A rehabilitation-robotics laboratory wants a powered leg exoskeleton that turns into a powered wheelchair while it is worn. Its wearer can stand and step with help but tires within minutes, and changing to a separate chair takes a helper and time. The wearer keeps their own balance, with a helper nearby. Use is indoors, dry, on level floors.

The laboratory makes each machine to order for one wearer, about two a year. Trials begin with the machine empty; a wearer follows. Settings, batteries and worn parts are changed by the laboratory's own staff with hand tools.

The laboratory has a general workshop for metal, plastics, composites, textiles and electronics. Trade suppliers do casting, moulding, forming, welding, gear cutting and coating, and sell drives and batteries from stock.

If power fails or the stop is pressed, a seated wearer must stay up. One latching stop within the wearer's reach must cut every drive.

| Need | Target or limit |
|---|---|
| Wearer | 73 kg; hips 350 mm wide |
| Hip to knee, knee to ankle | 422 and 434 mm, each adjustable by 10 mm either way |
| Peak assistance, each hip and knee | 38 and 24.8 N m |
| Hip flexion, knee flexion | 0 to 115 and 0 to 95 degrees |
| Drive supply | 24 V nominal |
| Mass with batteries | 23 kg at most |
| Width, standing or seated | 750 mm at most, for doorways |
| Floor length, seated | 1,050 mm at most, for lifts |
| Rolling speed | capped at 6 km/h |
| Materials and bought units | EUR 8,000 a machine |

# The design

**What standing and sitting ask**

The wearer weighs 73 × 9.81 = 716 N. Standing, that goes through the shoes and soles to the floor, and the machine only helps the joints. If the weight line falls 150 mm behind the knees in a squat, each knee needs 358 × 0.15 = 54 N m. The required 24.8 N m is a little under half, so the wearer supplies the rest.

Sitting is harder on the structure. I take 440 N on each thigh support, 1.2 times an equal share, and 320 N down each rear leg of the chair.

**A chair made from the legs**

Could the joint motors hold the seat alone? The thigh support lies 279 mm from the knee, so each knee would have to hold 440 × 0.279 = 123 N m, five times its peak. A rear support is needed.

Each thigh and shank therefore becomes part of a closed frame. A wheel module folds down behind the shank, and a chair leg from the back stands in a socket at its rear end. The chair legs are 25 mm tube with a 1.5 mm wall; 320 N over 111 mm² is 2.9 MPa.

The driven wheels go in front, near the ankles, and the casters behind. Seated, the hips lie 180 mm behind the drive axle and the caster swivels 590 mm behind it, so the drive wheels carry about 410/590 = 70% of a weight centred at the hips. Driven rear wheels would have only the other 30% for grip.

**Holding the seat without current**

The frame still has one freedom, and I estimate that it asks 16 to 26 N m of each hip. The hip motor is rated 18 N m and has no brake, so it could not hold this for long, and not at all with the stop pressed. A worm gear would hold, but would also block free walking.

A sprung 8 mm bolt, 60 mm from the hip axis, enters one of three holes in the thigh plate, at 67, 81 or 95 degrees. It sees 26/0.060 = 433 N, or about 870 N after a drop into the seat, and is bought for 1,200 N. Current draws it back; losing current locks it.

**Hips and knees inside a doorway**

Bought planetary actuators give 38 N m at the hip and 24.8 N m at the knee, each with encoder, driver and output bearing. Their cases lie inboard of the plates. Between the hip cups 394 mm remains for the wearer. Putting the 40 mm long knee case between thigh plate and shank would push shank and battery out as far on each side: 674 + 80 = 754 mm, over the limit.

Pins stop both joints: the hip at −5 and 130 degrees, the knee at 0 and 105. Slotted laps set the link lengths.

**Wheels that fold behind the shank**

A small linear actuator, rated 75 N, swings each module. Its lever is 68 mm with the module down, and lifting the module takes about 70 N.

Under the seated wearer the module turns against the shank with 66 N m. On the same lever that is 970 N, ten times the actuator's peak, and a unit that strong would be far heavier than 74 g. Instead the module lands on a buffer 69 mm from its pivot, which takes 960 N, 8 mm before the actuator reaches its end. I expect the frame's give to use 4 mm of that, and all 8 mm if the wearer drops into the seat. That leaves nothing in hand, so the give must be worked out again with the thicker plates, and more stroke kept spare if they don't reduce it.

This makes the order of moves matter. The wearer crouches, modules and chair legs come down, he squats until the legs land and the hips lock, and then he rocks back onto the wheels.

Two servos fold the chair frame through round cords at 1.5:1. The frame weighs about 1.0 kg; centred 200 mm out it needs 2.0 N m when level, against 2.4 N m rated; the cords slip at about 2.8 N m. Sprung forks hold it raised.

The hub motors are rated 1.2 N m on a 35 mm radius, 69 N for the pair. Wearer and machine weigh 914 N, so a 1 in 12 ramp alone would ask 76 N. This is a drive for level floors.

**Plates, and what the price does to them**

Flat links can be routed without tooling. In the plane of walking they are lightly loaded: 38 N m at the thigh's upper bolt row, with window and holes taken out, gives 38,000/12,200 = 3 MPa, where phenolic laminate breaks near 100 MPa.

Sideways is the problem, because nothing ties the legs together below the back except the chair frame's own bar. The upper thigh and shank plates are therefore 12 mm thick under their covers, the shank's mostly as two edge ribs; a solid strip is (12/8)³ = 3.4 times as stiff as at 8 mm. They are rebated to 8 mm where the lower plates lap them, so the extra 4 mm adds no width.

Carbon plate would suit the seat best. At these thicknesses it would take a large share of EUR 8,000, on outlines not yet proved. I use phenolic laminate for plates and tubes. It serves the empty trials of fit, folding and rolling, but has about a fifth of carbon's stiffness, and the seat pays for it, as the check shows.

**Making pieces for two machines a year**

Covers, cuffs, housings and clamps are printed in PA12 powder. No mould pays for itself on a few pieces a year, and printing allows hollow sections and trusses. Bearing seats are bored afterwards. One head shell fits thigh and shank on both sides; its walls are 1.2 mm to save mass.

The module arms are laser-cut 5 mm aluminium with truss openings. Ankles, wheel modules and chair legs turn on 7075 pins, 12 mm across, in ball bearings.

**Energy, leads and the stop**

A single battery in the back would send the knee's 25 A and the wheel's 12 A, 37 A together, across each hip. I put a pack beside each 24 V drive, so no moving loop carries more than 25 A. Leads hang in loops over the joints, with plugs for service.

A 12 V pack in the back feeds the controllers. The stop button opens one 12 V line: joint packs switch off, wheels brake, folding drives lose power and hip bolts spring out.

**Putting it together**

Inserts go into the prints first, and bearings as each joint is built. The back, thighs, shanks and modules are built separately. The thighs are then screwed to the hip outputs and the shanks to the knee outputs, through 58 mm wells in the shells, so a leg comes off without stripping its covers. Chair frame, cords and leg wiring follow.

**Check against the brief**

- Wearer of 73 kg: standing, to be tested. Seated, missed. With carbon plates I estimate sideways buckling at 1.7 times the wearer's load; phenolic, a fifth as stiff, brings that down towards 1.7/5 = 0.34. Nobody sits in it until plates and tubes are cut in carbon to the same outlines. A drop into the seat doubles the give, and so about the load, which even 1.7 does not cover: the link plates must also be thicker, by an amount to be worked out.
- Hip width: met, 394 mm between the cups and about 370 mm between the leads that cross them.
- Link lengths: met standing, 410 to 436 and 422 to 446 mm. Seated, not shown, since the sockets are laid out for the nominal lengths: the legs' landing must be worked out at both ends of the range, then tested.
- Assistance: met by rating, 38 and 24.8 N m. A leg held straight out with its module down would use all of the hip's torque, and the parts still to be added take it past that, so the joint controller must bar that pose.
- Travel: hip met, 130 degrees. Knee met at 105 degrees only with the module's actuator run out 76 mm; fully stowed it has 40, and in the walking position 65.
- Supply: not met to the letter. Hips, knees and wheels have 24 V drives on packs of 22.2 V nominal; the folding drives run on 12 and 6.5 V. The laboratory must be asked whether both will do; if not, packs and folding drives must change.
- Mass: met as drawn, 20.2 kg. Carbon, thicker plates, brakes, latches and switches may add 2.8 kg at most.
- Width: met, 674 mm, and about 700 mm with both casters swung outward.
- Seated length: met, about 945 mm from trailing caster to knee, or 1,005 mm to the toe of a 300 mm shoe.
- Speed: 6 km/h is a controller setting; to be tested.
- Seat without power: missed. The bolt is strong enough, but by the estimate above the phenolic frame around it buckles under the wearer. The thicker carbon plates have still to be sized, and the whole frame tested in them.
- Stop: one latching button, on the deck behind his left hip, acts on every drive; reach and action are to be tested. Standing, the joints go limp and the wearer must hold himself. Out of the seat he must therefore wear a fall-arrest harness under a ceiling rail, made to catch him and a machine at its 23 kg limit, 96 kg.
- Upkeep: hand tools do for length bolts, packs and straps, but a new cord must be welded in place with a hot blade; to be tried on the empty machine.
- Cost: not costed. Stock drives, shared pieces and the absence of tooling serve it, and so does phenolic plate for the empty trials. The thicker carbon for a wearer takes a large share of the EUR 8,000 and must be priced before it is ordered.

Other points stay open. There is no parking brake, so the chair does not hold on a slope. Each drive wheel needs one, set by hand from the seat but only at a standstill: front wheels that lock on the move would tip him forward. Seated, the toes clear the floor by 21 mm and the heels by 11 mm unloaded, and I expect about 5 mm under load. The cords creep, so the staff re-zero the servos before each session, with the chair frame home in its forks. Nothing latches the modules down. A lifted module or a missed socket would drop the wearer: each module needs a latch, and each socket a switch that must show him the leg is in before he puts his weight on the seat. With these and the brakes aboard, a module's lift must stay under 75 N, from about 70 N now, or its actuator needs a lower gear.

The model below has none of these changes yet. All hold up its release to a wearer, but not the empty trials:

1. Size the thicker plates, then draw them with brakes, latches and switches, and work out the modules' lift, the frame's give and the legs' landing at both ends of the link lengths.
2. Put up the rail and try the harness with a 96 kg dummy.
3. Test the carbon frame with a 73 kg dummy, first set down in the seat and then dropped into it.

design.py (build123d, millimetres) builds the pieces and their assembly, and ends with product, the parts list, where each made piece names the folder of its shop programs. Its other words: bodies: what moves as one, the first standing still; joins: how the copies of a body hold; joints: a tree, each at 0 in the pose drawn; stops: copies that meet at the end of a range; loops: pins that close a linkage; couples: gears, screws, belts and cables; followers: pushed along until they touch; cables: drawn only; order: each copy with the way it comes from, and how far; show: about six seconds of the product at work; limbs: a latch, tab or flap that bends as part of its piece; carries: the load of its use; yearly: how many are made in a year; spec: the ratings, loads, sizes and flows of such a product; drives: what moves each axis; balances: it walks, flies, swims or balances. Part 1 of 4:

FILE: design.py
"""Wheelchair-exoskeleton hybrid, standing, with its wheel modules and chair legs folded up.

Links are drawn in side view: X forward, Y up the link, Z outward on the wearer's right.
A size W_... is a distance from the wearer's centre plane.
"""
import math
from collections import defaultdict
from functools import cache

from build123d import *


THIGH, SHANK = 422, 434
SHANK_LEAN, KNEE_BEND, HIP_BEND = 14, 21, 19  # standing
SEAT_LEAN, SEAT_KNEE, SEAT_HIP = 17, 95, 67  # seated on the four wheels
LEANING_KNEE, LEANING_RAKE = 100, 23.6  # seated, with the back leaning as it does standing
SEAT_ANKLE = (106, 53)  # seated, from the drive wheel's axle
KNEE_MOST, HIP_MOST, HIP_LEAST = 105, 130, -5
ANKLE_RANGE = (-20, 35)  # lean of the shank over the foot, beyond what a stride takes
LOWERING_LEAN = 28  # from 25 to the ankle's stop the lowered wheels clear the floor
TOE_LIFT = 3  # seated, the foot's spur rests on the wheel housing and keeps the toes 21 mm off the floor
CHAIR_PIVOT = (-120, -44)  # on the back, from the hip
CHAIR_RAKE, CHAIR_RAISED, CHAIR_LEAN = 27, 29, 51  # lowered, from plumb; raised, from the spine; the wearer leaning to rise
MODULE_PIVOT = (-50, 42)  # on the shank, from the ankle
RAM_PIVOT = (-87, 110)
RAM_SHUT, RAM_STROKE, RAM_SLOPE = 168, 100, 40  # miniature linear actuator, eye to eye
RAM_TRAVEL = RAM_STROKE - 8  # the module meets its buffer here; the rest of the stroke follows the frame's give under the wearer
WALK_STROKE, KERB_STROKE = 20, 76  # stowed, the module leaves the swinging knee 40 degrees; run out this far, 65 for walking and all 105 for a kerb
RAM_OPEN = RAM_SHUT + RAM_TRAVEL
WHEEL_D, CASTER_D, CASTER_HIGH, CASTER_X, CASTER_TRAIL = 70, 75, 98, -590, 30

# Stock, and the layers from the centre plane outward
PLATE, ALLOY, CHEEK, SECTOR, TUBE, TUBE_WALL = 8, 5, 2, 3, 25, 1.5
W_SIDE, W_THIGH, W_SHANK = 249, 263, 281
W_KNEE = W_THIGH + PLATE
W_BLOCK, W_LOWER = 229, W_SHANK + PLATE
W_UPRIGHT, W_HEEL = 219, 203
W_ARM, W_HOUSING, W_CHEEK, W_RAM = 249, 223, 312, 311
W_HINGE, W_CORD, W_LEG, W_CORNER = 259, 262.5, 283, 205

# Screws: ISO 273 clearance holes, counterbores, heat-set inserts, pilots of thread-forming screws
PITCH = {3: 0.5, 4: 0.7, 5: 0.8, 10: 1.5, 14: 1}
CLEAR = {3: 3.4, 3.5: 3.9, 4: 4.5, 5: 5.5, 10: 10.5}
COUNTERBORE = {3: 6.2, 3.5: 7.2, 4: 8}
INSERT = {3: 6, 4: 8, 5: 10}
PILOT, EYE_D = 2.7, 4.1

# Pivots: a 12 mm pin in two 6901 bearings
PIN_D, PIN_GRIP, PIN_THREAD, PIN_END, PIN_HEAD_D, PIN_HEAD, PIN_KEY = 12, 76, 10, 92, 22, 5, 6
BEARING_D, BEARING_W, RACE_D, SPACER_D, SPACER_BORE, SHOULDER_D = 24, 6, 15.8, 15.5, 12.2, 20
COLLAR, PRESS, PIN_HOLE = 2, 0.03, 12.1
SEAT_D, PLATE_SEAT_D, FLOAT = 23.93, 23.98, 0.3
DOWEL_D, DOWEL_DEEP = 4, 11  # two dowels keep a plate's bores in line with its block's
W_ANKLE_RACES, W_MODULE_RACES, W_CHAIR_RACES = (W_BLOCK, W_LOWER), (W_HOUSING, W_ARM - BEARING_W), (W_HINGE, 292)
W_SLOT = W_ARM + ALLOY + 2  # the module swings inboard of this face of the ankle block
BARREL_D, BARREL_PLAY, BARREL_WALL = 22, 0.04, 5

# Joint actuators: case, pilot boss, output flange and their bolt circles
HIP = dict(d=98, length=48, boss=60, reach=W_THIGH - W_SIDE, circle=85, screw=4, flange=40, out_circle=28, out_screw=5, dowel=4, pilot=16)
KNEE = dict(d=89, length=40, boss=52, reach=W_SHANK - W_KNEE, circle=80, screw=3, flange=36, out_circle=25, out_screw=4, dowel=3, pilot=14)
DISC_D, DISC, PILOT_PLAY = 44, 3, 0.2
KNEE_STOP_R, KNEE_STOP_D = 36, 8  # the pin that stops the straight knee
REST_NOTCH, REST_D, REST_LONG = (-52, -54), 10, 40  # where the shank's edge meets the pin that stops the bent knee
HIP_STOP_R, HIP_STOP_D, HIP_STOP_LONG, HIP_STOP_BORE = 33, 10, 14, 49  # a pin in the thigh runs between the ends of a sector
POWER_SOCKET, CAN_SOCKETS = -11, (2, 13)

# Hip lock: a sprung bolt in each hip cup pins the thigh to the back, so that the seat stands without current
LOCK_R, LOCK_BEND = 60, 54  # the thigh's axis passes over the bolt at this bend of the hip
LOCK_D, LOCK_LONG, LOCK_THREAD, LOCK_NOSE = 20, 42, 14, 12
BOLT_D, BOLT_PLAY, BOLT_STROKE = 8, 0.3, 7

# Link shells, the same on thigh and shank
LINK_R, SHELL_R, SHELL_DEEP, SHELL_WALL, SHELL_EDGE, WELL_D = 50, 53, 45, 1.2, 6, 58
SHELL_SEAM, SHELL_END, SHELL_SEAT = -60, -250, 37
PACK, PACK_Y, PACK_FLOOR = (52, 140, 34), -143, 20.5
HEAD_SCREWS = [(-29, 35), (29, 35), (-42, -36), (42, -36)]
RIB_PITCH, RIB_WIDE, RIB_HIGH, RIB_HALF = 7, 3.5, 0.8, 44
PACK_SCREWS = [(x, y) for x in (-42, 42) for y in (-76, -230)]
TONGUE, SLOT_X, NUT_CHANNEL, SPANNER_SLOT = 36, 23, 8.4, 15

# Upper plates of thigh and shank: thicker under the shells, where they keep the seat from swaying sideways
LINK_PLATE, REBATE, REBATE_R = 12, (-350, -238), 5
CHANNEL_HALF, THIGH_CHANNEL, SHANK_CHANNEL = TONGUE + 0.5, -212, -90  # a channel takes the lower plate's tongue
DISC_SEAT_D, CUFF_SEAT_D = DISC_D + 1, 11  # the output disc and the cuff's screws are let in

# Thigh: upper plate from the hip, lower plate and housing from the knee
THIGH_END, THIGH_BOLTS, THIGH_SLOT, THIGH_SHOULDER, THIGH_TONGUE = -340, (-290, -320), (80, 146), 160, 196
CUFF_Y, CUFF_HIGH = -143, 86
CUFF_SCREWS = [(x, y) for x in (0, 32) for y in (-28, 28)]  # far from the plate's rear edge, about which the seated wearer prises the cuff
BLADE = [(-66, 186, 60), (-97, 112, 3)]  # the rounds (X, W, radius) of the seat blade's back and tip
BLADE_TRUSS = [(-56, 240), (-85, 241), (-84, 217), (-115, 216), (-96, 187), (-122, 172), (-96, 152), (-105, 133)]
W_KNEE_CUP, W_SPAR, SPAR_END, KNEE_R = 226, 241, 215, 55
KNEE_CUP_SCREWS, SPAR_SCREWS = [(-49.5, 0), (0, -49.5), (49.5, 0)], [(-47, 46), (47, 46)]
CUP_WALL, CUP_EYE, CUP_HOLES = 2.5, 62, 76
WALL = 1.6  # of hollow printed pieces

# Shank, from the ankle; CALF_Y from the knee
SHANK_BOLTS, SHANK_SLOT, SHANK_SHOULDER, SHANK_TONGUE, SHANK_END, STEM = (105, 140), (82, 152), 172, 208, 88, 33
SHANK_FOOT = [(50, -10, 15), (30, -35, 12), (-14, -34, 20), (-76, 36, 24), (-62, 96, 30)]
BLOCK_SCREWS, BLOCK_DOWELS = [(40, 50), (-15, 54), (28, -22), (-32, 2)], [(40, 18), (-45, 84)]
BLOCK_WEBS = [((-45, -28), (0, 0)), ((-50, 3), (0, 0)), ((42, -33), (0, 0)), ((53, 24), (0, 0)), ((40, 50), (52, 50)), ((-15, 42), (-15, 54)), (BLOCK_SCREWS[0], BLOCK_DOWELS[0]), (BLOCK_DOWELS[0], BLOCK_SCREWS[2])]  # they tie its bosses to its walls
BRACKET_SCREWS, BRACKET_HIGH, BRACKET_SEAT, CLEVIS, CLEVIS_PIN = [(-47, 161), (-47, 116)], 27, 19, 9, 16
CALF_Y, CALF_HIGH, CALF_SCREWS = -134, 70, [(0, -22), (0, 22)]
W_MOUNT, MOUNT_Y, MOUNT_HIGH, MOUNT_TONGUE, MOUNT_SCREWS = 245, 147, 48, (31, 43), (-14, 14)
STOP_R, STOP_D, STOP_IN = 26, 8, 10  # the ankle's stop pin, and its depth in the heel cup
BUFFER, SPUR = (58, 80), (72, 84)  # where shank and foot meet the lowered module, down its front edge from the pivot
W_BUFFER = (230, 242)  # midway between the module's bearings
CLIP_AT = (-45, 140)  # holds the speed controller's lead

# Foot, from the ankle
SOLE_Y, HEEL, HEEL_R, HEEL_WALL, HEEL_TOP, RIB_TOP = -74, (-8, 134), 51, 3, -2, 42
UPRIGHT_BACK, UPRIGHT_FRONT = -26, 64
UPRIGHT_SCREWS = [(54, -24), (50, -46), (-16, -40)]  # high above the sole, whose load prises the heel cup off; their heads pass under the ankle block
UPRIGHT_WINDOW, UPRIGHT_WINDOW_D = (25, -14), 25  # lightens it, between heel cup and ankle block
SOLE_SCREWS = [(66, 211), (18, 211), (-60, 134), (-16, 82)]

# Wheel module, from the drive wheel's axle
ARM_BACK, ARM_TOP, ARM_UNDER, ARM_BEND, ARM_WAIST, CHEEK_FRONT = -610, 117, CASTER_HIGH - WHEEL_D / 2, -370, (-45, 65), -390
ARM_EYE, ARM_NOSE, ARCH_R, HOUSING_BACK = 20, 26, 38.5, -192
CASTER_BOLTS = [(x, y) for x in (-556, -516, -399) for y in (72, 108)]
HOUSING_BOLTS = [(-132, 71), (-182, 22), (-5, 58), (40, 98)]
POST_BOLTS, POST_FOOT = [(-82, 56), (-82, 8)], 8
SPIGOT_D, ANVIL, KEY_PLAY = 30, 6, 0.1  # the housing's spigot and anvil are let into the arm, and spare its screws the seat's moment
MOTOR_LEAD, GRIP_AT = 6, (-196, 10)  # the hub motor's lead, and the clip that grips it
HUB_CIRCLE, HUB_PILOT = 24, 12  # the hub motor's flange
WHEEL_PACK, WHEEL_PACK_X, TIE_EDGE, TIES = (112, 36, 28), -280, 35, (-16, 16)
ESC, FOAM = (64, 40, 14), 1

# Chair frame, from its pivot
HINGE_R, HINGE_END, HINGE_WHEEL, HINGE_OUTER, TUBE_START = 25, -82, 7, 20, -30
HINGE_SCREWS = [(0, 19), (-18, -7), (18, -7), (-19, -74), (19, -74)]
TEE_Y, TIP_Y, TIP_D, TIP_LONG, TIP_FLOOR = -306, -432, 31, 40, 6
TEE_HALF, TEE_BAR, CLAMP_GAP = 22, 16, 0.6
TEE_BOLTS = [(x, s * y) for x, y in ((18.5, 25), (-19, 25), (-56, 18)) for s in (-1, 1)]
CORD_D, CORD_WHEEL, CORD_PULLEY, SERVO_AT = 4, 24, 16, (-88, 2)
GROOVE_ANGLE = 40
SERVO_SCREWS = [(x, y) for x in (-5, 5) for y in (-14.75, 34.75)]  # standard servo flange, 49.5 x 10
HORN_SCREWS = [(-7, 0), (7, 0)]
CRADLE_AT, CRADLE_SCREWS, CRADLE_WIDE = 97, (30, 52), 21
FINGER, FINGER_ROOT, BARB = 2.9, 22, 2.4  # the two cradles' fingers hold the raised frame with 1.5 N m

# Back, from the hip
BACK_R, SIDE_BACK, CORNER_BACK, CORNER_FRONT, DECK_BACK = 75, -165, -176, -80, -243
WINDOW = (-150, -108, -18, 34)
SIDE_SCREWS = [(-155, 65), (-86, -66), (-155, -65)]
DECK_SCREWS = [(x, w) for x in (-140, -92) for w in (214, 234)]
DECK_HOLES, CORNER_DOWELS = [(-166, 190), (-200, 196), (-204, 118)], [(-137, -38), (-110, -59)]
HIP_CUP_DEEP, HIP_CUP_CIRCLE, HIP_SOCKETS = 52, 136, 45
BOARD_X, SPINE_HALF, SPINE_TOP = -168, 40, 340
CASE_HALF, CASE_DEEP, CASE_WALL = 165, 72, 2.5
CASE_POSTS = [(x, y) for x in (-155, 155) for y in (-66, 66)]
LID_SLOT = (4.6, 3.6)  # takes up the scatter of the two prints over their length
CASE_TIES, CASE_PORT, CASE_VENTS = (20, 52), (-10, 30), (-70, -20)
SWITCH_AT, SWITCH_HOLE, SWITCH_PANEL = (35, 52), (19.3, 13), 2  # for a 21 x 15 rocker
JACK_AT, JACK_THREAD, CASE_SIDE = (-42, 52), 8, 4  # charging socket of the 12 V pack
PCB, PCB_AT, PCB_SEAT = (96, 64, 1.6), (-60, 0), 9
PCB_HOLES = [(x, y) for x in (-43, 43) for y in (-27, 27)]
SOCKETS = {"pack": (38, -17), "stop": (-31, 24), "wheel Uno": (-14, 24), "joint Uno": (16, 24),
           **{f"{hand} {name}": (s * x, y) for hand, s in (("right", 1), ("left", -1)) for name, x, y in (("CAN", 36, 12), ("wheel", 20, 12), ("ram", 36, 0), ("servo", 20, 0), ("lock", 8, 12))}}
LOGIC_PACK, LOGIC_PACK_AT = (105, 24, 34), (70, -30)
UNO, UNO_HOLES = (68.6, 53.3, 1.6), [(-20.3, -24.1), (-19, 24.1), (31.8, -19), (31.8, 8.9)]  # Arduino Uno R3
TRAY_HIGH, SHIELD_STEP, JOINT_UNO_Y, WHEEL_UNO_AT, STOP_AT = 7, 13, 174, (-50, 227), (-128, 180)  # joystick and stop button lie at the wearer's left hand
YOKE_Y, YOKE_SCREWS, HARNESS_SPLAY, HARNESS_AT = (139, 312), 12, 30, (-140, 27)
BACK_PAD, YOKE_DEEP = (116, 50, 10), 36

# Straps: width, place of the ring along the first straight, and the rounds (X, W, radius; for the shoulder X, Y, radius) that each is drawn over
WEBBING, LAP, SEWN = 1.5, 140, 40  # one end is sewn round the ring; the other turns back through it onto hook-and-loop tape
RING_THICK, RING_BAR, RING_EYE = 3, 6, 9
SHOULDER_PAD = (56, 4)
THIGH_STRAP_Y, KNEE_STRAP_Y, CALF_STRAP_Y = -148, 97, -132


def over_shell(w):
    corner, top = SHELL_R - SHELL_EDGE, w + PACK_FLOOR + PACK[2] - 3
    return [(corner, w + SHELL_DEEP - SHELL_EDGE, SHELL_EDGE), (PACK[0] / 2 - 3, top, 3), (3 - PACK[0] / 2, top, 3), (-corner, w + SHELL_DEEP - SHELL_EDGE, SHELL_EDGE)]


STRAPS = {
    "thigh": (50, 12, [*over_shell(W_THIGH), BLADE[0], (-4, 108, 88)]),
    "knee": (50, 12, [(50, W_SPAR - 2, 4), (-50, W_SPAR - 2, 4), (0, 135, 66)]),
    "calf": (50, 40, [*over_shell(W_SHANK), (-6, 140, 62)]),
    "ankle": (38, 12, [(45, W_MOUNT - 9, 4), (-16, W_MOUNT - 9, 4), (-2, 138, 52)]),
    "shoulder": (50, 170, [(112, 380, 56), (84, 505, 70), (26, 430, 26), (22, 112, 22)]),
}


def turned(point, angle, origin=(0, 0)):
    c, s = math.cos(math.radians(angle)), math.sin(math.radians(angle))
    return (origin[0] + point[0] * c - point[1] * s, origin[1] + point[0] * s + point[1] * c)


def ring(d, count, start=0):
    return [turned((d / 2, 0), start + k * 360 / count) for k in range(count)]


def leg_axes(ankle, lean, knee, hip):
    """Knee, hip, and the turns of thigh and back."""
    knee_at = turned((0, SHANK), -lean, ankle)
    return knee_at, turned((0, THIGH), knee - lean, knee_at), knee - lean, knee - lean - hip


def ram_angle(length):
    """At the module's pivot, between the two eyes of the linear actuator."""
    a, b = math.dist(ARM_PIVOT, ARM_RAM), math.dist(ARM_PIVOT, POST_AT)
    return math.degrees(math.acos((a * a + b * b - length * length) / (2 * a * b)))


# Where the axes stand in side view
ANKLE = (0, -SOLE_Y)
KNEE_AT, HIP_AT, THIGH_TURN, BACK_TURN = leg_axes(ANKLE, SHANK_LEAN, KNEE_BEND, HIP_BEND)

# The wheel module is laid out for the seated wearer, whose chair legs then stand in its sockets
_, SEAT_HIP_AT, _, SEAT_TURN = leg_axes(SEAT_ANKLE, SEAT_LEAN, SEAT_KNEE, SEAT_HIP)
ARM_PIVOT, ARM_RAM = (turned(p, -SEAT_LEAN, SEAT_ANKLE) for p in (MODULE_PIVOT, RAM_PIVOT))
POST_AT = turned((-RAM_OPEN, 0), RAM_SLOPE, ARM_RAM)
SOCKET_AT = turned((0, TIP_Y), -CHAIR_RAKE, turned(CHAIR_PIVOT, SEAT_TURN, SEAT_HIP_AT))
CHAIR_FOLD = 180 - CHAIR_RAISED - CHAIR_RAKE - SEAT_TURN
MODULE_FOLD = ram_angle(RAM_OPEN) - ram_angle(RAM_SHUT)
CRADLE_SEAT = turned((0, CRADLE_AT), CHAIR_RAISED, CHAIR_PIVOT)
CRADLE_HOLES = [turned((x, 0), CHAIR_RAISED, CRADLE_SEAT) for x in CRADLE_SCREWS]
SERVO_HOLES = [turned(p, 0, SERVO_AT) for p in SERVO_SCREWS]
HIP_CUP_SCREWS = [turned((HIP_CUP_CIRCLE / 2, 0), a) for a in (90, 190, 270, 350)]
HIP_CASE_SCREWS = ring(HIP["circle"], 8, 67.5)  # the first five also hold the stop sector
REST_AT = turned(REST_NOTCH, -KNEE_MOST)
LEANING_HIP = LEANING_KNEE - SEAT_LEAN - BACK_TURN
LOCK_AT = turned((0, -LOCK_R), LOCK_BEND)
LOCK_SEATS = [turned(LOCK_AT, -bend) for bend in (SEAT_HIP, (SEAT_HIP + LEANING_HIP) / 2, LEANING_HIP)]
CUT, KEEP = Mode.SUBTRACT, Mode.INTERSECT


# Sketches


def outline(corners):
    """A face through corners (x, y) or (x, y, radius)."""
    points, runs, edges = [Vector(*c[:2]) for c in corners], [], []
    for k, c in enumerate(corners):
        p, r = points[k], c[2] if len(c) > 2 else 0
        a, b = (points[k - 1] - p).normalized(), (points[(k + 1) % len(points)] - p).normalized()
        half = math.acos(a.dot(b)) / 2
        runs.append((p + a * (r / math.tan(half)), p + (a + b).normalized() * (r / math.sin(half) - r), p + b * (r / math.tan(half))))
    for run, following in zip(runs, runs[1:] + runs[:1]):
        if (run[0] - run[2]).length > 1e-6:
            edges.append(Edge.make_three_point_arc(*run))
        if (run[2] - following[0]).length > 1e-6:
            edges.append(Edge.make_line(run[2], following[0]))
    return Face(Wire(edges))


def mirrored(half):
    """Corners of an outline that is symmetric about Y, from those with x > 0."""
    return [*half, *((-c[0], *c[1:]) for c in reversed(half))]


def oblong(x0, x1, y0, y1, r=0):
    return outline([(x0, y0, r), (x1, y0, r), (x1, y1, r), (x0, y1, r)])


def pad(at, width, height, r=0):
    return oblong(at[0] - width / 2, at[0] + width / 2, at[1] - height / 2, at[1] + height / 2, r)


def slot(x, ends, width):
    return oblong(x - width / 2, x + width / 2, ends[0] - width / 2, ends[1] + width / 2, width / 2)


def hexagon(at, flats, turn=0):
    return outline([turned(p, 0, at) for p in ring(flats / math.cos(math.pi / 6), 6, turn)])


def window(a, b, c, bar, r=2.5):
    """The opening that three bars of a truss leave between the nodes a, b and c."""
    nodes = [Vector(*p) for p in (a, b, c)]
    sides = [(nodes[k - 1] - nodes[k - 2]).length for k in range(3)]
    centre = sum((p * s for p, s in zip(nodes, sides)), Vector()) / sum(sides)
    inner = (nodes[1] - nodes[0]).cross(nodes[2] - nodes[0]).length / sum(sides)
    return outline([(*tuple(centre + (p - centre) * (1 - bar / 2 / inner))[:2], r) for p in nodes])


def tangents(circles):
    """The outward direction of each straight of a belt laid anticlockwise round circles (x, y, r)."""
    return [math.degrees(math.atan2(b[1] - a[1], b[0] - a[0]) - math.acos((a[2] - b[2]) / math.dist(a[:2], b[:2]))) for a, b in zip(circles, circles[1:] + circles[:1])]


def belt(circles, out=0):
    ways, edges = tangents(circles), []
    for k, (here, there) in enumerate(zip(circles, circles[1:] + circles[:1])):
        sweep = (ways[k] - ways[k - 1]) % 360
        edges.append(Edge.make_three_point_arc(*(turned((here[2] + out, 0), ways[k] - sweep * f, here) for f in (1, 0.5, 0))))
        edges.append(Edge.make_line(turned((here[2] + out, 0), ways[k], here), turned((there[2] + out, 0), ways[k], there)))
    return Wire(edges)


def corner(circle, before, after):
    """The corner whose fillet is that circle, between straights that face those two ways."""
    half = (after - before) % 360 / 2
    return (*turned((circle[2] / math.cos(math.radians(half)), 0), before + half, circle), circle[2])


def front_edge(down, out=0):
    """A point of the lowered module's front edge, from the ankle in the shank's axes."""
    facing = tangents([(0, 0, ARM_NOSE), (*ARM_PIVOT, ARM_EYE)])[0]
    return turned((ARM_EYE + out, -down), facing + SEAT_LEAN, MODULE_PIVOT)


def rib(a, b, thick=2 * WALL):
    return Face(belt([(*a, thick / 2), (*b, thick / 2)]))


def inset(face, wall):
    return Face(face.outer_wire().offset_2d(-wall))


def on_strap(kind, along, out=0):
    """A point of a strap's first straight, from the middle of its ring, and the heading there."""
    _, ring_at, circles = STRAPS[kind]
    way = tangents(circles)[-1]
    return turned((circles[-1][2] + out, ring_at + along), way, circles[-1]), way + 90


def lap_course(kind):
    """Straight, bend and radius of the strap's outer face under its turned-back end."""
    _, ring_at, circles = STRAPS[kind]
    straight, r = min(LAP, ring_at - RING_EYE / 2 - RING_BAR), circles[-1][2] + WEBBING
    return straight, -math.degrees((LAP - straight) / r), r


def strap_course(kind):
    """Start, heading and (straight, bend, inner radius) of a strap, from its sewn end to its turned-back end."""
    _, ring_at, circles = STRAPS[kind]
    edge, bar, slope, ease, seam = RING_THICK / 2, (RING_EYE + RING_THICK) / 2, 25, 2 * WEBBING, 0.02
    over, sweep, a = RING_BAR - edge, 2 * ease + WEBBING, math.radians(slope)
    ramp = (RING_THICK - seam - sweep * (1 - math.cos(a))) / math.sin(a)
    start, heading = on_strap(kind, bar + over + sweep * math.sin(a) + ramp * math.cos(a) + SEWN, 2 * WEBBING + seam)
    ways, here, course = tangents(circles), on_strap(kind, bar)[0], [(SEWN, slope, ease), (ramp, -slope, ease), (over, -180, edge)]
    for k, circle in enumerate(circles):
        course.append((math.dist(here, turned((circle[2], 0), ways[k - 1], circle)), (ways[k] - ways[k - 1]) % 360, circle[2]))
        here = turned((circle[2], 0), ways[k], circle)
    straight, bend, r = lap_course(kind)
    return start, heading + 180, [*course, (ring_at - bar, -180, edge), (over + straight, bend, r + RING_THICK), (RING_BAR, 0, 0)]


def ribbon(start, heading, course, thick):
    """The face between a course and its parallel, thick further out."""
    sides = []
    for out in (0, thick):
        here, way, edges = turned((0, -out), heading, start), heading, []
        for straight, bend, r in course:
            there = turned((straight, 0), way, here)
            edges.append(Edge.make_line(here, there))
            here = there
            if bend:
                left = r + out if bend > 0 else out - r - thick
                centre = turned((0, left), way, here)
                arc = [turned((0, -left), way + bend * f, centre) for f in (0, 0.5, 1)]
                edges.append(Edge.make_three_point_arc(*arc))
                here, way = arc[2], way + bend
        sides.append(edges)
    ends = [Edge.make_line(sides[0][k] @ t, sides[1][k] @ t) for k, t in ((0, 0), (-1, 1))]
    return Face(Wire([*sides[0], ends[1], *reversed(sides[1]), ends[0]]))


def strap_tunnel(kind):
    circles = STRAPS[kind][2]
    return Face(belt(circles, WEBBING + 1), [belt(circles)])


# Features, added to the piece that is being built


def slab(faces, z0, z1, mode=Mode.ADD, plane=Plane.XY):
    faces = faces if isinstance(faces, list) else [faces]
    extrude([plane.offset(z0).location * f for f in faces], amount=z1 - z0, dir=plane.z_dir, mode=mode)


def bosses(points, d, z0, z1, mode=Mode.ADD, plane=Plane.XY):
    with Locations(*(plane.location * Pos(*p[:2], (z0 + z1) / 2) for p in points)):
        Cylinder(d / 2, abs(z1 - z0), mode=mode)


def holes(points, d, z0, z1, plane=Plane.XY):
    bosses(points, d, z0, z1, CUT, plane)


def insert_holes(points, d, face, way=-1, plane=Plane.XY):
    holes(points, d + 1, face, face + way * (INSERT[d] + 2.5), plane)


def countersinks(points, d, face, way=-1):
    """90 degrees, for ISO 10642 heads."""
    with Locations(*(Pos(*p, face) * Rot(0, 180 * (way < 0), 0) for p in points)):
        Cone(1.12 * d + 0.1, d / 2, 0.62 * d + 0.1, align=(Align.CENTER, Align.CENTER, Align.MIN), mode=CUT)


def turn(profile, mode=Mode.ADD):
    """Revolves corners (r, z) about Z."""
    revolve(Plane.XZ.location * outline(profile), Axis.Z, mode=mode)


def stop_slot(r, angles, d, play, depth):
    """A stop pin runs free in it, and meets its ends at those angles."""
    short = math.degrees((play / 2 - 0.02) / r)
    with BuildSketch(mode=Mode.PRIVATE) as sketch:
        SlotArc(Edge.make_three_point_arc(*(turned((r, 0), a) for a in (angles[0] + short, sum(angles) / 2, angles[1] - short))), d + play)
    slab(sketch.face(), 0, depth, CUT)


def cord_groove(r, z):
    """A vee that wedges the cord."""
    half = math.radians(GROOVE_ANGLE / 2)
    flank = [(r + up, CORD_D / 2 / math.cos(half) + up * math.tan(half)) for up in (-0.65 * CORD_D, CORD_D / 2)]
    turn([*((x, z - w) for x, w in flank), *((x, z + w) for x, w in reversed(flank))], CUT)


def bearing_seat(at, face, way, deeper=0):
    holes([at], SEAT_D, face, face + way * (BEARING_W + deeper))
    with Locations(Pos(*at, face) * Rot(0, 180 * (way < 0), 0)):
        Cone(SEAT_D / 2 + 0.5, SEAT_D / 2, 0.5, align=(Align.CENTER, Align.CENTER, Align.MIN), mode=CUT)


def rim(part, z):
    """The outer edges of the level faces at z."""
    return [e for f in part.faces().filter_by(Plane.XY) if abs(f.center().Z - z) < 1e-4 for e in f.outer_wire().edges()]


def other_hand(left):
    if left:
        mirror(about=Plane.XY, mode=Mode.REPLACE)


O = [(0, 0)]
ALONG_Y = Plane((0, 0, 0), x_dir=(1, 0, 0), z_dir=(0, -1, 0))  # sketch (x, z), extruded toward -Y
ALONG_X = Plane.YZ  # sketch (y, z), extruded toward +X




def case_mount(unit):
    holes(O, unit["boss"] + PILOT_PLAY, 0, PLATE)
    holes(ring(unit["circle"], 8, 22.5), CLEAR[unit["screw"]], 0, PLATE)


def output_mount(unit):
    holes(O, unit["pilot"], 0, PLATE)
    holes(ring(unit["out_circle"], 6), CLEAR[unit["out_screw"]], 0, PLATE)
    holes(ring(unit["out_circle"], 3, 90), unit["dowel"] + 0.1, 0, PLATE)
    holes(O, DISC_SEAT_D, PLATE, LINK_PLATE)
    holes(HEAD_SCREWS + PACK_SCREWS, 3, 0, LINK_PLATE)


def link_rebates(channel_top):
    """Where the lower plate laps an upper one, and the channel between its edge ribs."""
    return [oblong(-LINK_R - REBATE_R - 1, LINK_R + REBATE_R + 1, *REBATE, REBATE_R), oblong(-CHANNEL_HALF, CHANNEL_HALF, SHELL_END, channel_top, REBATE_R)]


def plate_windows(spans, half, r=10):
    """Hidden by the shells or the lower plates."""
    slab([oblong(-half, half, y0, y1, r) for y0, y1 in spans], 0, LINK_PLATE, CUT)


@cache
def make_hip_side_plate():
    with BuildPart() as p:
        slab(outline([(BACK_R, -BACK_R, BACK_R), (BACK_R, BACK_R, BACK_R), (SIDE_BACK, BACK_R, 6), (SIDE_BACK, -BACK_R, 6)]), 0, PLATE)
        case_mount(HIP)
        slab(oblong(*WINDOW, 6), 0, PLATE, CUT)
        slab(pad((SERVO_AT[0], SERVO_AT[1] + 10), 21, 41, 2.2), 0, PLATE, CUT)
        holes(SERVO_HOLES, 3, 0, PLATE)
        holes(HIP_CUP_SCREWS + CRADLE_HOLES, CLEAR[4], 0, PLATE)
        holes(SIDE_SCREWS, CLEAR[5], 0, PLATE)
        holes([CHAIR_PIVOT], PIN_D, 0, PLATE)
        holes(CORNER_DOWELS, DOWEL_D - PRESS, 0, PLATE)
        holes([LOCK_AT], LOCK_THREAD, 0, PLATE)
    return p.part


def shelf(front):
    """Deck or floor in plan: X forward, Y to the wearer's left, bayed for the wearer's back."""
    w = W_SIDE + PLATE
    half = [(DECK_BACK, 175, 20), (CORNER_BACK + 2, w, 6), (front, w, 4), (front, W_CORNER - 2, 6), (-100, 165, 60), (-140, 90, 90)]
    slab(outline([*half, *((x, -y, r) for x, y, r in reversed(half))]), 0, PLATE)
    holes([(x, s * w) for x, w in DECK_SCREWS for s in (-1, 1)], CLEAR[4], 0, PLATE)
    holes([(BOARD_X - z, s * CASE_POSTS[-1][0]) for z in CASE_TIES for s in (-1, 1)], CLEAR[4], 0, PLATE)


@cache
def make_deck():
    with BuildPart() as p:
        shelf(-20)
        slab(slot(BOARD_X + PLATE / 2, (-SPINE_HALF - 4, SPINE_HALF + 4), PLATE + 0.4), 0, PLATE, CUT)
        holes([(BOARD_X - CASE_DEEP / 2, -x) for x in CASE_VENTS], 24, 0, PLATE)
        holes([STOP_AT], 16.2, 0, PLATE)
        holes([turned(h, 180, WHEEL_UNO_AT) for h in UNO_HOLES], 3, 0, PLATE)
        holes([(x, s * w) for x, w in DECK_HOLES for s in (-1, 1)], CLEAR[5], 0, PLATE)
    return p.part


@cache
def make_floor_plate():
    with BuildPart() as p:
        shelf(CORNER_FRONT)
        slab([pad((BOARD_X - CASE_DEEP / 2, w), 44, 120, 12) for w in (-68, 68)], 0, PLATE, CUT)
    return p.part


@cache
def make_back_board():
    """X to the wearer's right, Z rearward; its spine carries the harness."""
    with BuildPart() as p:
        slab(outline(mirrored([(CASE_HALF, -BACK_R, 3), (CASE_HALF, BACK_R, 3), (SPINE_HALF, BACK_R, 3.5), (SPINE_HALF, SPINE_TOP, 15)])), 0, PLATE)
        slab([pad((x, 0), 84, 104, 14) for x in (-98, 98)] + [slot(0, (220, 285), 36)], 0, PLATE, CUT)
        holes(CASE_POSTS + [(s * YOKE_SCREWS, y) for y in YOKE_Y for s in (-1, 1)], CLEAR[4], 0, PLATE)
        holes([turned(h, 0, (0, JOINT_UNO_Y)) for h in UNO_HOLES], 3, 0, PLATE)
    return p.part


@cache
def make_upper_thigh_plate(left=False):
    cuff = [(x, CUFF_Y + y) for x, y in CUFF_SCREWS]
    with BuildPart() as p:
        slab(outline(mirrored([(STEM - 1, THIGH_END, 5), (STEM - 1, THIGH_END + 12, 6), (LINK_R, THIGH_END + 30, 8), (LINK_R, LINK_R, LINK_R)])), 0, LINK_PLATE)
        slab(link_rebates(THIGH_CHANNEL), PLATE, LINK_PLATE, CUT)
        output_mount(HIP)
        holes([(0, -HIP_STOP_R)], HIP_STOP_D - PRESS, 0, LINK_PLATE)
        holes(LOCK_SEATS, BOLT_D + BOLT_PLAY, 0, LINK_PLATE)
        plate_windows([(-160, -126)], 23)
        plate_windows([(-334, -266)], 13)
        holes(cuff, CLEAR[5], 0, PLATE)
        holes(cuff, CUFF_SEAT_D, PLATE, LINK_PLATE)
        holes([(s * SLOT_X, y) for y in THIGH_BOLTS for s in (-1, 1)], CLEAR[5], 0, PLATE)
        other_hand(left)
    return p.part


@cache
def make_lower_thigh_plate():
    with BuildPart() as p:
        slab(outline(mirrored([(KNEE_R, -KNEE_R, KNEE_R), (KNEE_R, 20, 100), (SHELL_R, 70, 100), (SHELL_R, THIGH_SHOULDER, 6), (TONGUE, THIGH_SHOULDER, 3.5), (TONGUE, THIGH_TONGUE, 5)])), 0, PLATE)
        case_mount(KNEE)
        holes(KNEE_CUP_SCREWS + SPAR_SCREWS, CLEAR[3], 0, PLATE)
        holes(mirrored([REST_AT]), REST_D - PRESS, 0, PLATE)  # one for each hand
        holes([(0, KNEE_STOP_R)], KNEE_STOP_D - PRESS, 0, PLATE)
        countersinks(ring(KNEE["circle"], 8, 22.5) + KNEE_CUP_SCREWS + SPAR_SCREWS, 3, PLATE)
        slab([slot(s * SLOT_X, THIGH_SLOT, CLEAR[5]) for s in (-1, 1)], 0, PLATE, CUT)
    return p.part


@cache
def make_upper_shank_plate(left=False):
    notch = math.degrees(math.atan2(REST_NOTCH[1], REST_NOTCH[0]))
    with BuildPart() as p:
        slab(outline(mirrored([(STEM, SHANK_END - SHANK, 6), (STEM, SHELL_END + 6, 3.5), (LINK_R, SHELL_END + 6, 6), (LINK_R, LINK_R, LINK_R)])), 0, LINK_PLATE)
        slab(link_rebates(SHANK_CHANNEL), PLATE, LINK_PLATE, CUT)
        output_mount(KNEE)
        stop_slot(KNEE_STOP_R, (90, 90 + KNEE_MOST + 3), KNEE_STOP_D, 0.3, LINK_PLATE)
        stop_slot(math.hypot(*REST_NOTCH), (notch - 12, notch), REST_D, 0.3, LINK_PLATE)
        plate_windows([(-106, -36), (-150, -118), (-228, -162)], 36)
        plate_windows([(-336, -246)], 13)
        holes([(x, CALF_Y + y) for x, y in CALF_SCREWS], CLEAR[4], 0, PLATE)
        holes([(s * SLOT_X, y - SHANK) for y in SHANK_BOLTS for s in (-1, 1)], CLEAR[5], 0, PLATE)
        other_hand(left)
    return p.part


@cache
def make_lower_shank_plate():
    tongue = mirrored([(TONGUE, SHANK_SHOULDER, 3.5), (TONGUE, SHANK_TONGUE, 5)])
    with BuildPart() as p:
        slab(outline([*SHANK_FOOT, (SHANK_FOOT[-1][0], SHANK_SHOULDER, 4), *reversed(tongue), (SHANK_FOOT[0][0], SHANK_SHOULDER, 4)]), 0, PLATE)
        holes(O, PLATE_SEAT_D, 0, PLATE)
        holes([MODULE_PIVOT], PIN_D, 0, PLATE)
        holes(BLOCK_SCREWS + BRACKET_SCREWS, CLEAR[4], 0, PLATE)
        holes(BLOCK_DOWELS, DOWEL_D - PRESS, 0, PLATE)
        plate_windows([(SHANK + SHELL_END + 1, SHANK_TONGUE - 6)], 28, 5)
        slab(oblong(-54, -34, 124, 153, 5), 0, PLATE, CUT)  # under the ram's bracket
        slab([slot(s * SLOT_X, SHANK_SLOT, CLEAR[5]) for s in (-1, 1)], 0, PLATE, CUT)
    return p.part


@cache
def make_foot_upright():
    spur = [(*turned(front_edge(down, 0.05), -TOE_LIFT - SEAT_LEAN), 2) for down in SPUR]
    with BuildPart() as p:
        slab(outline([(UPRIGHT_BACK, SOLE_Y, 4), (UPRIGHT_FRONT, SOLE_Y, 3), (UPRIGHT_FRONT, -8, 12), (20, 24, 20), (UPRIGHT_BACK, 24, 24), (UPRIGHT_BACK, -10, 5), *spur, (UPRIGHT_BACK, -44, 6)]), 0, PLATE)
        holes(O, PIN_D, 0, PLATE)
        holes([(0, -STOP_R)], STOP_D - PRESS, 0, PLATE)
        holes(UPRIGHT_SCREWS, CLEAR[4], 0, PLATE)
        holes([UPRIGHT_WINDOW], UPRIGHT_WINDOW_D, 0, PLATE)
    return p.part


@cache
def make_sole(left=False):
    """In plan, Y outward from the centre plane; Z runs from its top to its tread."""
    inner, back = HEEL[1] - HEEL_R - 4, HEEL[0] - HEEL_R - 9
    with BuildPart() as p:
        slab(outline([(back, inner - 6, 56), (136, inner + 4, 36), (136, 188, 34), (86, 194, 10), (76, W_UPRIGHT, 3), (UPRIGHT_BACK, W_UPRIGHT, 4), (UPRIGHT_BACK, 189, 4), (back, 176, 22)]), 0, PLATE)
        slab([pad((84, w), 44, 6, 3) for w in (inner + 14, 180)] + [pad((x, HEEL[1] + 2), 46, 70, 12) for x in (-10, 44, 98)], 0, PLATE, CUT)  # the windows lie under the shoe
        holes(SOLE_SCREWS, CLEAR[4], 0, PLATE)
        countersinks(SOLE_SCREWS, 4, PLATE)
        other_hand(left)
    return p.part


# Aluminium plates

ARM_HEEL = (-395, ARM_UNDER)


def arm_corners():
    """From the waist over the pivot and round the axle."""
    nose, eye = (0, 0, ARM_NOSE), (*ARM_PIVOT, ARM_EYE)
    under, front, back, _ = tangents([(*ARM_HEEL, 0), nose, eye, (*ARM_WAIST, 0)])
    return [(*ARM_WAIST, 70), corner(eye, front, back), corner(nose, under, front)]


def arm_edge(x, top):
    a, b = ((ARM_BEND, ARM_TOP), ARM_WAIST) if top else (ARM_HEEL, arm_corners()[-1])
    return a[1] + (b[1] - a[1]) * (x - a[0]) / (b[0] - a[0])


def anvil(play=0):
    """Corners of the pad that bears on the shank's buffer."""
    corners = (BUFFER[0] - 3 - play, 0), (BUFFER[0] - play, -ANVIL - play), (BUFFER[1] + play, -ANVIL - play), (BUFFER[1] + 3 + play, 0)
    return [turned(front_edge(*c), -SEAT_LEAN, SEAT_ANKLE) for c in corners]


def caster_end(bar=4.5):
    """The crossed bays and the bolt holes that arm and cheek share."""
    low, high = ARM_UNDER + 3, ARM_TOP - 3
    for x0, x1 in ((ARM_BACK + 3, -560), (-510, -404)):
        corners, middle = [(x0, low), (x1, low), (x1, high), (x0, high)], ((x0 + x1) / 2, (low + high) / 2)
        slab([window(corners[k - 1], corners[k], middle, bar, 2) for k in range(4)], 0, ALLOY, CUT)
    slab(outline([(-536, 74, 3), (-526, 90, 3), (-536, 106, 3), (-546, 90, 3)]), 0, ALLOY, CUT)
    holes(CASTER_BOLTS, CLEAR[4], 0, ALLOY)


@cache
def make_module_arm():
    nodes = [(x, arm_edge(x, k % 2) + (-8 if k % 2 else 8)) for k, x in enumerate(range(-382, -81, 50))]
    with BuildPart() as p:
        slab(outline([(ARM_BACK, ARM_UNDER, 5), (ARM_BACK, ARM_TOP, 5), (ARM_BEND, ARM_TOP, 150), *arm_corners(), (*ARM_HEEL, 100)]), 0, ALLOY)
        caster_end()
        slab([window(*nodes[k:k + 3], 8, 5) for k in range(len(nodes) - 2)], 0, ALLOY, CUT)
        holes([ARM_PIVOT], SPIGOT_D + 2 * KEY_PLAY, 0, ALLOY)
        slab(outline(anvil(KEY_PLAY)), 0, ALLOY, CUT)
        slab(oblong(-92, -72, 19, 46, 7), 0, ALLOY, CUT)  # under the ram's post
        holes(O, HUB_PILOT + 0.2, 0, ALLOY)
        holes(HOUSING_BOLTS + POST_BOLTS + ring(HUB_CIRCLE, 4, 45), CLEAR[4], 0, ALLOY)
    return p.part


@cache
def make_module_cheek():
    with BuildPart() as p:
        slab(oblong(ARM_BACK, CHEEK_FRONT, ARM_UNDER, ARM_TOP, 5), 0, CHEEK)
        caster_end()
    return p.part


@cache
def make_hip_stop():
    """Under the actuator's screws, between side plate and thigh."""
    swing = (HIP_LEAST, (HIP_LEAST + HIP_MOST) / 2, HIP_MOST)
    with BuildPart() as p:
        bosses(O, HIP["d"], 0, SECTOR)
        holes(O, HIP_STOP_BORE, 0, SECTOR)
        slab(outline([*O, *(turned((0, -HIP["d"]), a) for a in swing)]), 0, SECTOR, CUT)
        stop_slot(HIP_STOP_R, (HIP_LEAST - 90, HIP_MOST - 90), HIP_STOP_D, 0.4, SECTOR)
        holes(HIP_CASE_SCREWS[:5], CLEAR[HIP["screw"]], 0, SECTOR)
    return p.part


# Printed pieces of the legs


def shell_screws(points):
    bosses(points, 9, LINK_PLATE, SHELL_DEEP - 1)
    holes(points, CLEAR[3], 0, SHELL_DEEP)
    holes(points, COUNTERBORE[3], SHELL_SEAT, SHELL_DEEP)


def shell_ribs(first, count, screws):
    """Across the outer face; they stop short of the screws."""
    rows = [first - k * RIB_PITCH for k in range(count)]
    slab([pad((0, y), 2 * (RIB_HALF - 7 * any(abs(y - at) < 6 for _, at in screws)), RIB_WIDE) for y in rows], SHELL_DEEP - 1, SHELL_DEEP + RIB_HIGH)


def shell_room(half):
    with BuildPart() as room:
        slab(outline(mirrored(half)), 0, SHELL_DEEP - SHELL_WALL)
        fillet(rim(room, SHELL_DEEP - SHELL_WALL), SHELL_EDGE - SHELL_WALL)
    return room.part


@cache
def make_head_shell():
    inner = SHELL_R - SHELL_WALL
    with BuildPart() as p:
        slab(outline(mirrored([(SHELL_R, SHELL_SEAM), (SHELL_R, SHELL_R, SHELL_R)])), 0, SHELL_DEEP)
        fillet([e for e in rim(p, SHELL_DEEP) if e.center().Y > SHELL_SEAM + 1], SHELL_EDGE)
        add(shell_room([(inner, SHELL_SEAM + SHELL_WALL, 4), (inner, inner, inner)]), mode=CUT)
        slab(oblong(-inner, inner, SHELL_SEAM, 0), 0, LINK_PLATE, CUT)
        slab([pad((x, y + 2), 16, 16) for x, y in mirrored([REST_NOTCH])], 0, PLATE + 1, CUT)
        bosses(O, WELL_D + 2 * WALL, LINK_PLATE + 1, SHELL_DEEP - 1)
        turn([(0, 0), (WELL_D / 2, 0), (WELL_D / 2, SHELL_DEEP - 1.5), (WELL_D / 2 + 1.5, SHELL_DEEP), (0, SHELL_DEEP)], CUT)
        shell_screws(HEAD_SCREWS)
        shell_ribs(-41, 3, HEAD_SCREWS)
    return p.part


@cache
def make_pack_shell():
    inner, top = SHELL_R - SHELL_WALL, SHELL_SEAM - 0.5
    with BuildPart() as p:
        slab(outline(mirrored([(SHELL_R, SHELL_END, 16), (SHELL_R, top)])), 0, SHELL_DEEP)
        fillet([e for e in rim(p, SHELL_DEEP) if e.center().Y < top - 1], SHELL_EDGE)
        add(shell_room([(inner, SHELL_END + SHELL_WALL, 16 - SHELL_WALL), (inner, top - SHELL_WALL, 4)]), mode=CUT)
        slab(oblong(-SHELL_R, SHELL_R, SHELL_END, SHELL_END + 14), 0, PLATE, CUT)
        slab(oblong(-inner, inner, PACK_Y, top), 0, LINK_PLATE, CUT)
        slab(oblong(-CHANNEL_HALF, CHANNEL_HALF, SHELL_END, SHELL_END + 10), 0, 2 * PLATE + 0.5, CUT)
        slab(pad((0, PACK_Y), PACK[0] + 1 + 2 * SHELL_WALL, PACK[1] + 1 + 2 * SHELL_WALL, 1 + SHELL_WALL), PACK_FLOOR - SHELL_WALL, SHELL_DEEP - 1)
        shell_ribs(-69, 25, PACK_SCREWS)
        slab(pad((0, PACK_Y), PACK[0] + 1, PACK[1] + 1, 1), PACK_FLOOR, SHELL_DEEP + RIB_HIGH, CUT)
        shell_screws(PACK_SCREWS)
    return p.part


def cup(r, deep):
    """Covers an actuator from inboard; its leads leave by a window."""
    turn([(CUP_EYE / 2, 0), (r, 0, 4), (r, deep), (r - CUP_WALL, deep), (r - CUP_WALL, CUP_WALL, 1.5), (CUP_EYE / 2, CUP_WALL)])
    holes(ring(CUP_HOLES, 6), CLEAR[3], 0, CUP_WALL)


def cup_window(r, angle=0):
    slab(oblong(-18, 18, 4.5, 14.5, 3), -r - 1, -r + 9, CUT, ALONG_Y.rotated((0, 0, angle)))


@cache
def make_hip_cup():
    with BuildPart() as p:
        cup(BACK_R, HIP_CUP_DEEP)
        bosses(HIP_CUP_SCREWS, 11, 20, HIP_CUP_DEEP)
        with PolarLocations(0, 4):
            add(Solid.make_box(BACK_R - HIP["d"] / 2 - 2, 2, HIP_CUP_DEEP - 6, Plane((HIP["d"] / 2 + 1, -1, 2))))
        insert_holes(HIP_CUP_SCREWS, 4, HIP_CUP_DEEP)
        turn([(LOCK_R - 4, 7), (LOCK_R + 4, 7), (LOCK_R + 4, 17), (LOCK_R - 4, 17)], CUT)  # the way of the lock's lead
        for s in (-1, 1):
            cup_window(BACK_R, s * HIP_SOCKETS)
            slab(Rot(0, 0, s * HIP_SOCKETS) * oblong(-22, 22, HIP["d"] / 2 - 3, BACK_R - 7, 7), 0, CUP_WALL, CUT)  # fingers reach the plugs here
    return p.part

def nut_channels(ends, z0, z1):
    """They keep the M5 nuts of the length bolts from turning."""
    slab([oblong(s * SLOT_X - NUT_CHANNEL / 2, s * SLOT_X + NUT_CHANNEL / 2, ends[0] - 6, ends[1] + 6, 2) for s in (-1, 1)], z0, z1, CUT)


@cache
def make_knee_housing():
    """The knee actuator's cup, and the spar that carries the strap; the length bolts are reached through its slots."""
    deep, spar, seat = W_KNEE - W_KNEE_CUP, W_SPAR - W_KNEE_CUP, W_THIGH - W_KNEE_CUP
    plan = outline(mirrored([(SHELL_R, 0), (SHELL_R, THIGH_SHOULDER + 8, 20), (LINK_R - 8, SPAR_END, 8)]))
    with BuildPart() as p:
        slab(plan, spar, deep)
        fillet([e for e in rim(p, spar) if e.center().Y > 1], 1.5)
        slab(inset(plan, 2.7), spar + WALL, deep, CUT)
        slab(oblong(-SHELL_R, SHELL_R, THIGH_SHOULDER + 4, SPAR_END), seat, deep, CUT)
        slab(oblong(-SHELL_R + 1, SHELL_R - 1, KNEE_STRAP_Y - 28, KNEE_STRAP_Y + 28), spar + 1, spar + 6.5)
        slab([slot(s * SLOT_X, THIGH_SLOT, SPANNER_SLOT + 2 * WALL) for s in (-1, 1)] + [pad((0, y), 2 * SHELL_R - 2, WALL) for y in (KNEE_STRAP_Y - 24, KNEE_STRAP_Y + 27, THIGH_SHOULDER - 7)], spar + 1, seat)
        slab([pad((x + math.copysign(1, x), y), 25, 22, 4) for x, y in mirrored([REST_AT])], spar + 1, seat)
        holes(O, 2 * (KNEE_R - CUP_WALL), 0, deep)
        cup(KNEE_R, deep)
        bosses(KNEE_CUP_SCREWS, 9, 2, deep)
        bosses(SPAR_SCREWS, 9, spar + 1, deep)
        insert_holes(KNEE_CUP_SCREWS + SPAR_SCREWS, 3, deep)
        holes(mirrored([REST_AT]), REST_D + 0.1, W_LOWER - REST_LONG - W_KNEE_CUP - 4, seat)
        slab([slot(s * SLOT_X, THIGH_SLOT, SPANNER_SLOT) for s in (-1, 1)], spar, seat, CUT)
        slab(Pos(0, -W_KNEE_CUP) * strap_tunnel("knee"), -KNEE_STRAP_Y - 26, -KNEE_STRAP_Y + 26, CUT, ALONG_Y)
        cup_window(KNEE_R)
    return p.part


@cache
def make_thigh_cuff():
    """Section across the thigh (X forward, Y outward): a horn in front, and a trussed blade under the seated thigh, which the strap passes round."""
    w, half, play = W_THIGH, CUFF_HIGH / 2, abs(CUFF_Y - THIGH_STRAP_Y) + 26
    root, (back, tip) = (-LINK_R - 6, w, 0), BLADE
    upper, lower, _ = tangents([root, back, tip])
    horn = [(LINK_R, w), (LINK_R, w - 4), (86, w - 7, 26), (91, 204, 7), (72, 208, 10), (48, 246, 40)]
    blade = [(tip[0] + tip[2], 246, 75), corner(tip, 270, 0), corner(tip, lower, 270), corner(back, upper, lower), root]
    with BuildPart() as p:
        slab(outline([*horn, *blade]), -half, half)
        slab(outline([(LINK_R, w - 6.5, 1), (83.5, w - 9.5, 23), (88.5, 207, 4.5), (73.5, 210.3, 7.5), (60, 233, 30), (LINK_R, 243, 1)]), WALL - half, half - WALL, CUT)
        slab([window(*BLADE_TRUSS[k:k + 3], 3, 2) for k in range(len(BLADE_TRUSS) - 2)], -half, half, CUT)
        slab(pad((16, w - 8.5), 12, 10, 3), -half, half, CUT)
        slab(strap_tunnel("thigh") & oblong(0, 2 * LINK_R, 0, w), -play, play, CUT)
        insert_holes(CUFF_SCREWS, 5, -w, 1, ALONG_Y)
    return p.part


@cache
def make_calf_cuff():
    w, half = W_SHANK, CALF_HIGH / 2
    section = outline(mirrored([(42, w, 4), (47, 218, 4), (36, 218, 4), (22, 234, 30)]))
    with BuildPart() as p:
        slab(section, -half, half)
        slab(inset(section, WALL), -half, half, CUT)
        slab(oblong(-1, 1, 233.5, w), -half, half)
        bosses(CALF_SCREWS, 10, -w, -w + 12, plane=ALONG_Y)
        insert_holes(CALF_SCREWS, 4, -w, 1, ALONG_Y)
    return p.part


@cache
def make_ankle_strap_mount():
    w, (x0, x1), half = W_MOUNT, MOUNT_TONGUE, MOUNT_HIGH / 2
    with BuildPart() as p:
        slab(outline([(-14, w, 2), (48, w, 2), (48, 202, 1.4), (45, 202, 1.4), (42, w - 9, 16), (-14, w - 9, 3)]), -half, half)
        slab(oblong(x0, x1, w - 1, w + 14, 1), 3 - half, half - 3)
        slab(strap_tunnel("ankle"), -20, 20, CUT)
        holes([(w + 8, z) for z in MOUNT_SCREWS], PILOT, x0, x1, ALONG_X)
    return p.part


@cache
def make_ankle_block(left=False):
    """Hollow, and closed by the lower shank plate; cut away behind, where the wheel module swings onto its buffer."""
    top, seat, notch, mount = (w - W_BLOCK for w in (W_LOWER, W_SHANK, W_SLOT, W_MOUNT))
    front, back, end, cheek = SHANK_FOOT[0][0], SHANK_FOOT[-1][0], 226, MODULE_PIVOT[0] + ARM_EYE + 1.5
    screws, tongue = BLOCK_SCREWS + BRACKET_SCREWS, (MOUNT_Y - MOUNT_HIGH / 2 + 2.8, MOUNT_Y + MOUNT_HIGH / 2 - 2.8)
    swing = [turned((0, -STOP_R), a) for a in (ANKLE_RANGE[0], sum(ANKLE_RANGE) / 2, ANKLE_RANGE[1])]
    buffer = outline([(*front_edge(BUFFER[1], 0.02), 1.5), (-8, -33), (-8, 4), (cheek, 4), front_edge(BUFFER[0], 0.02)])
    plan = outline([*SHANK_FOOT, (back, SHANK_SHOULDER, 4), (-front, SHANK_SHOULDER + 12, 4), (-front, end, 8), (front, end, 8)])
    side = outline([(-40, 0), (104, 0, 6), (120, mount, 3), (174, mount, 6), (190, 30, 6), (end, 30, 6), (end, top + 9), (-40, top + 9)])
    with BuildPart() as room:
        slab(inset(plan, WALL), 0, top)
        slab(inset(side, WALL), -80, 60, KEEP, ALONG_X)
        slab(oblong(-90, cheek + WALL, -40, end), 0, notch + WALL, CUT)
        slab(oblong(-90, cheek + WALL, 14, 70), 0, notch + 2 * WALL, CUT)
        slab([rib(*web, 1.5 * WALL) for web in BLOCK_WEBS], 0, top, CUT)
        bosses(O, BEARING_D + 3, 0, top, CUT)
        bosses(O, BEARING_D + 8, 0, 8, CUT)
        bosses([MODULE_PIVOT], BARREL_D + 2 * BARREL_WALL, 0, top, CUT)
        bosses(swing, STOP_D + 14, 0, 13, CUT)
        bosses(screws + BLOCK_DOWELS, 9, 0, top, CUT)
        slab([oblong(s * SLOT_X - 6.2, s * SLOT_X + 6.2, SHANK_SLOT[0] + 2, SHANK_SLOT[1] + 8, 3) for s in (-1, 1)], 0, top, CUT)
        slab([pad((0, MODULE_PIVOT[1]), 200, 2 * WALL), pad((0, SHANK_BOLTS[1]), 200, WALL), pad((0, 4), 2 * WALL, 76)], 0, top, CUT)
        slab(oblong(MOUNT_TONGUE[0] - 2, front, tongue[0] - WALL, tongue[1] + WALL), 0, mount + 14.5 + WALL, CUT)
    with BuildPart() as p:
        slab(plan, 0, top)
        slab(side, -80, 60, KEEP, ALONG_X)
        slab(oblong(-90, cheek, -40, end), 0, notch, CUT)
        slab(buffer, *(w - W_BLOCK for w in W_BUFFER))
        add(room.part, mode=CUT)
        slab(pad(CLIP_AT, 6, 8), notch - 4.5, notch)
        holes([(CLIP_AT[0], notch - 2)], 2.6, -CLIP_AT[1] - 4, -CLIP_AT[1] + 4, ALONG_Y)
        slab(pad(CLIP_AT, 1.8, 8), notch - 4.5, notch - 2, CUT)
        slab([oblong(-STEM - 0.3, STEM + 0.3, SHANK_END - 14, end), oblong(-90, 90, SHANK_SHOULDER, end)], seat, top, CUT)
        holes(O, SHOULDER_D, 0, top)
        bearing_seat((0, 0), 0, 1, FLOAT)
        holes([MODULE_PIVOT], BARREL_D, 0, top)
        stop_slot(STOP_R, [a - 90 for a in ANKLE_RANGE], STOP_D, 0.6, 9)
        insert_holes(screws, 4, top)
        holes(BLOCK_DOWELS, DOWEL_D, top - DOWEL_DEEP, top)
        nut_channels((SHANK_SLOT[0] + 10, SHANK_SLOT[1]), 0, seat)
        slab(oblong(MOUNT_TONGUE[0] - 0.4, MOUNT_TONGUE[1], *tongue), 0, mount + 14.5, CUT)
        holes([(MOUNT_Y + y, mount + 8) for y in MOUNT_SCREWS], CLEAR[3.5], MOUNT_TONGUE[1], front, ALONG_X)
        holes([(MOUNT_Y + y, mount + 8) for y in MOUNT_SCREWS], COUNTERBORE[3.5], front - 4, front, ALONG_X)
        other_hand(left)
    return p.part


@cache
def make_ram_bracket(left=False):
    """The clevis of the linear actuator, on the lower shank plate."""
    (x, y), cheek = RAM_PIVOT, W_RAM - W_LOWER - PLATE - CLEVIS / 2
    plan = outline([(-30, y - 9, 4), (-30, 170, 4), (-62, 170, 6), (x - 9, y + 7, 9), (x - 9, y - 9, 8)])
    with BuildPart() as p:
        slab(plan, 0, BRACKET_HIGH)
        slab([inset(plan, WALL), oblong(x - 10, -58, y - 10, 152)], 2.5, BRACKET_HIGH - 2.5, CUT)
        bosses(BRACKET_SCREWS, COUNTERBORE[4] + 3, 0, BRACKET_HIGH)
        bosses([RAM_PIVOT], 10, 0, cheek)
        bosses([RAM_PIVOT], 11, cheek + CLEVIS, BRACKET_HIGH)
        insert_holes([RAM_PIVOT], 3, cheek)
        holes([RAM_PIVOT], EYE_D, cheek, BRACKET_HIGH)
        holes([RAM_PIVOT], COUNTERBORE[4], cheek + CLEVIS_PIN, BRACKET_HIGH)
        holes(BRACKET_SCREWS, CLEAR[4], 0, BRACKET_HIGH)
        holes(BRACKET_SCREWS, COUNTERBORE[4], BRACKET_SEAT, BRACKET_HIGH)
        other_hand(left)
    return p.part


@cache
def make_heel_cup(left=False):
    """Z from the inner face of its side wall."""
    wall, floor, back, rib = W_UPRIGHT - W_HEEL, SOLE_Y + PLATE, UPRIGHT_BACK + 2, 76
    heel, posts = (HEEL[0], HEEL[1] - W_HEEL), [(x, w - W_HEEL) for x, w in SOLE_SCREWS]
    side = outline([(back, floor, 3), (rib, floor, 3), (rib, 22, 6), (60, RIB_TOP, 6), (30, RIB_TOP, 8), (14, 22, 10), (back, 22, 14)])
    with BuildPart() as p:
        slab(side, 0, wall)
        slab(inset(side, 2.5), WALL, wall, CUT)
        bosses(O, 31, 0, wall)
        slab(slot(0, (-STOP_R, -14), STOP_D + 7), 0, wall)
        slab(oblong(back + 1, 14, floor + 1, UPRIGHT_SCREWS[2][1] + 8), 0, wall)
        bosses(UPRIGHT_SCREWS, 11, 0, wall)
        slab([pad((x, floor + 6.5), 11, 13) for x, _ in posts[:2]], 0, wall)
        slab(outline([(UPRIGHT_FRONT + 0.3, floor + 3), (rib, floor + 3), (rib, 20), (UPRIGHT_FRONT + 0.3, 35)]), wall - 2, wall + PLATE - 1)
        bosses([heel], 2 * HEEL_R, -HEEL_TOP, -floor, plane=ALONG_Y)
        slab(oblong(back + 1, HEEL[0], heel[1], 1), 26, -floor, plane=ALONG_Y)
        bosses(posts[2:], 11, -floor - 14, -floor, plane=ALONG_Y)
        holes([heel], 2 * (HEEL_R - HEEL_WALL), -HEEL_TOP, -floor, ALONG_Y)
        slab(oblong(HEEL[0], 60, -W_HEEL, 0), -HEEL_TOP, -floor, CUT, ALONG_Y)
        holes(O, 26, -40, wall)
        holes([(0, -STOP_R)], STOP_D + 0.1, 0, wall)
        insert_holes(UPRIGHT_SCREWS, 4, wall)
        insert_holes(posts, 4, -floor, -1, ALONG_Y)
        other_hand(left)
    return p.part
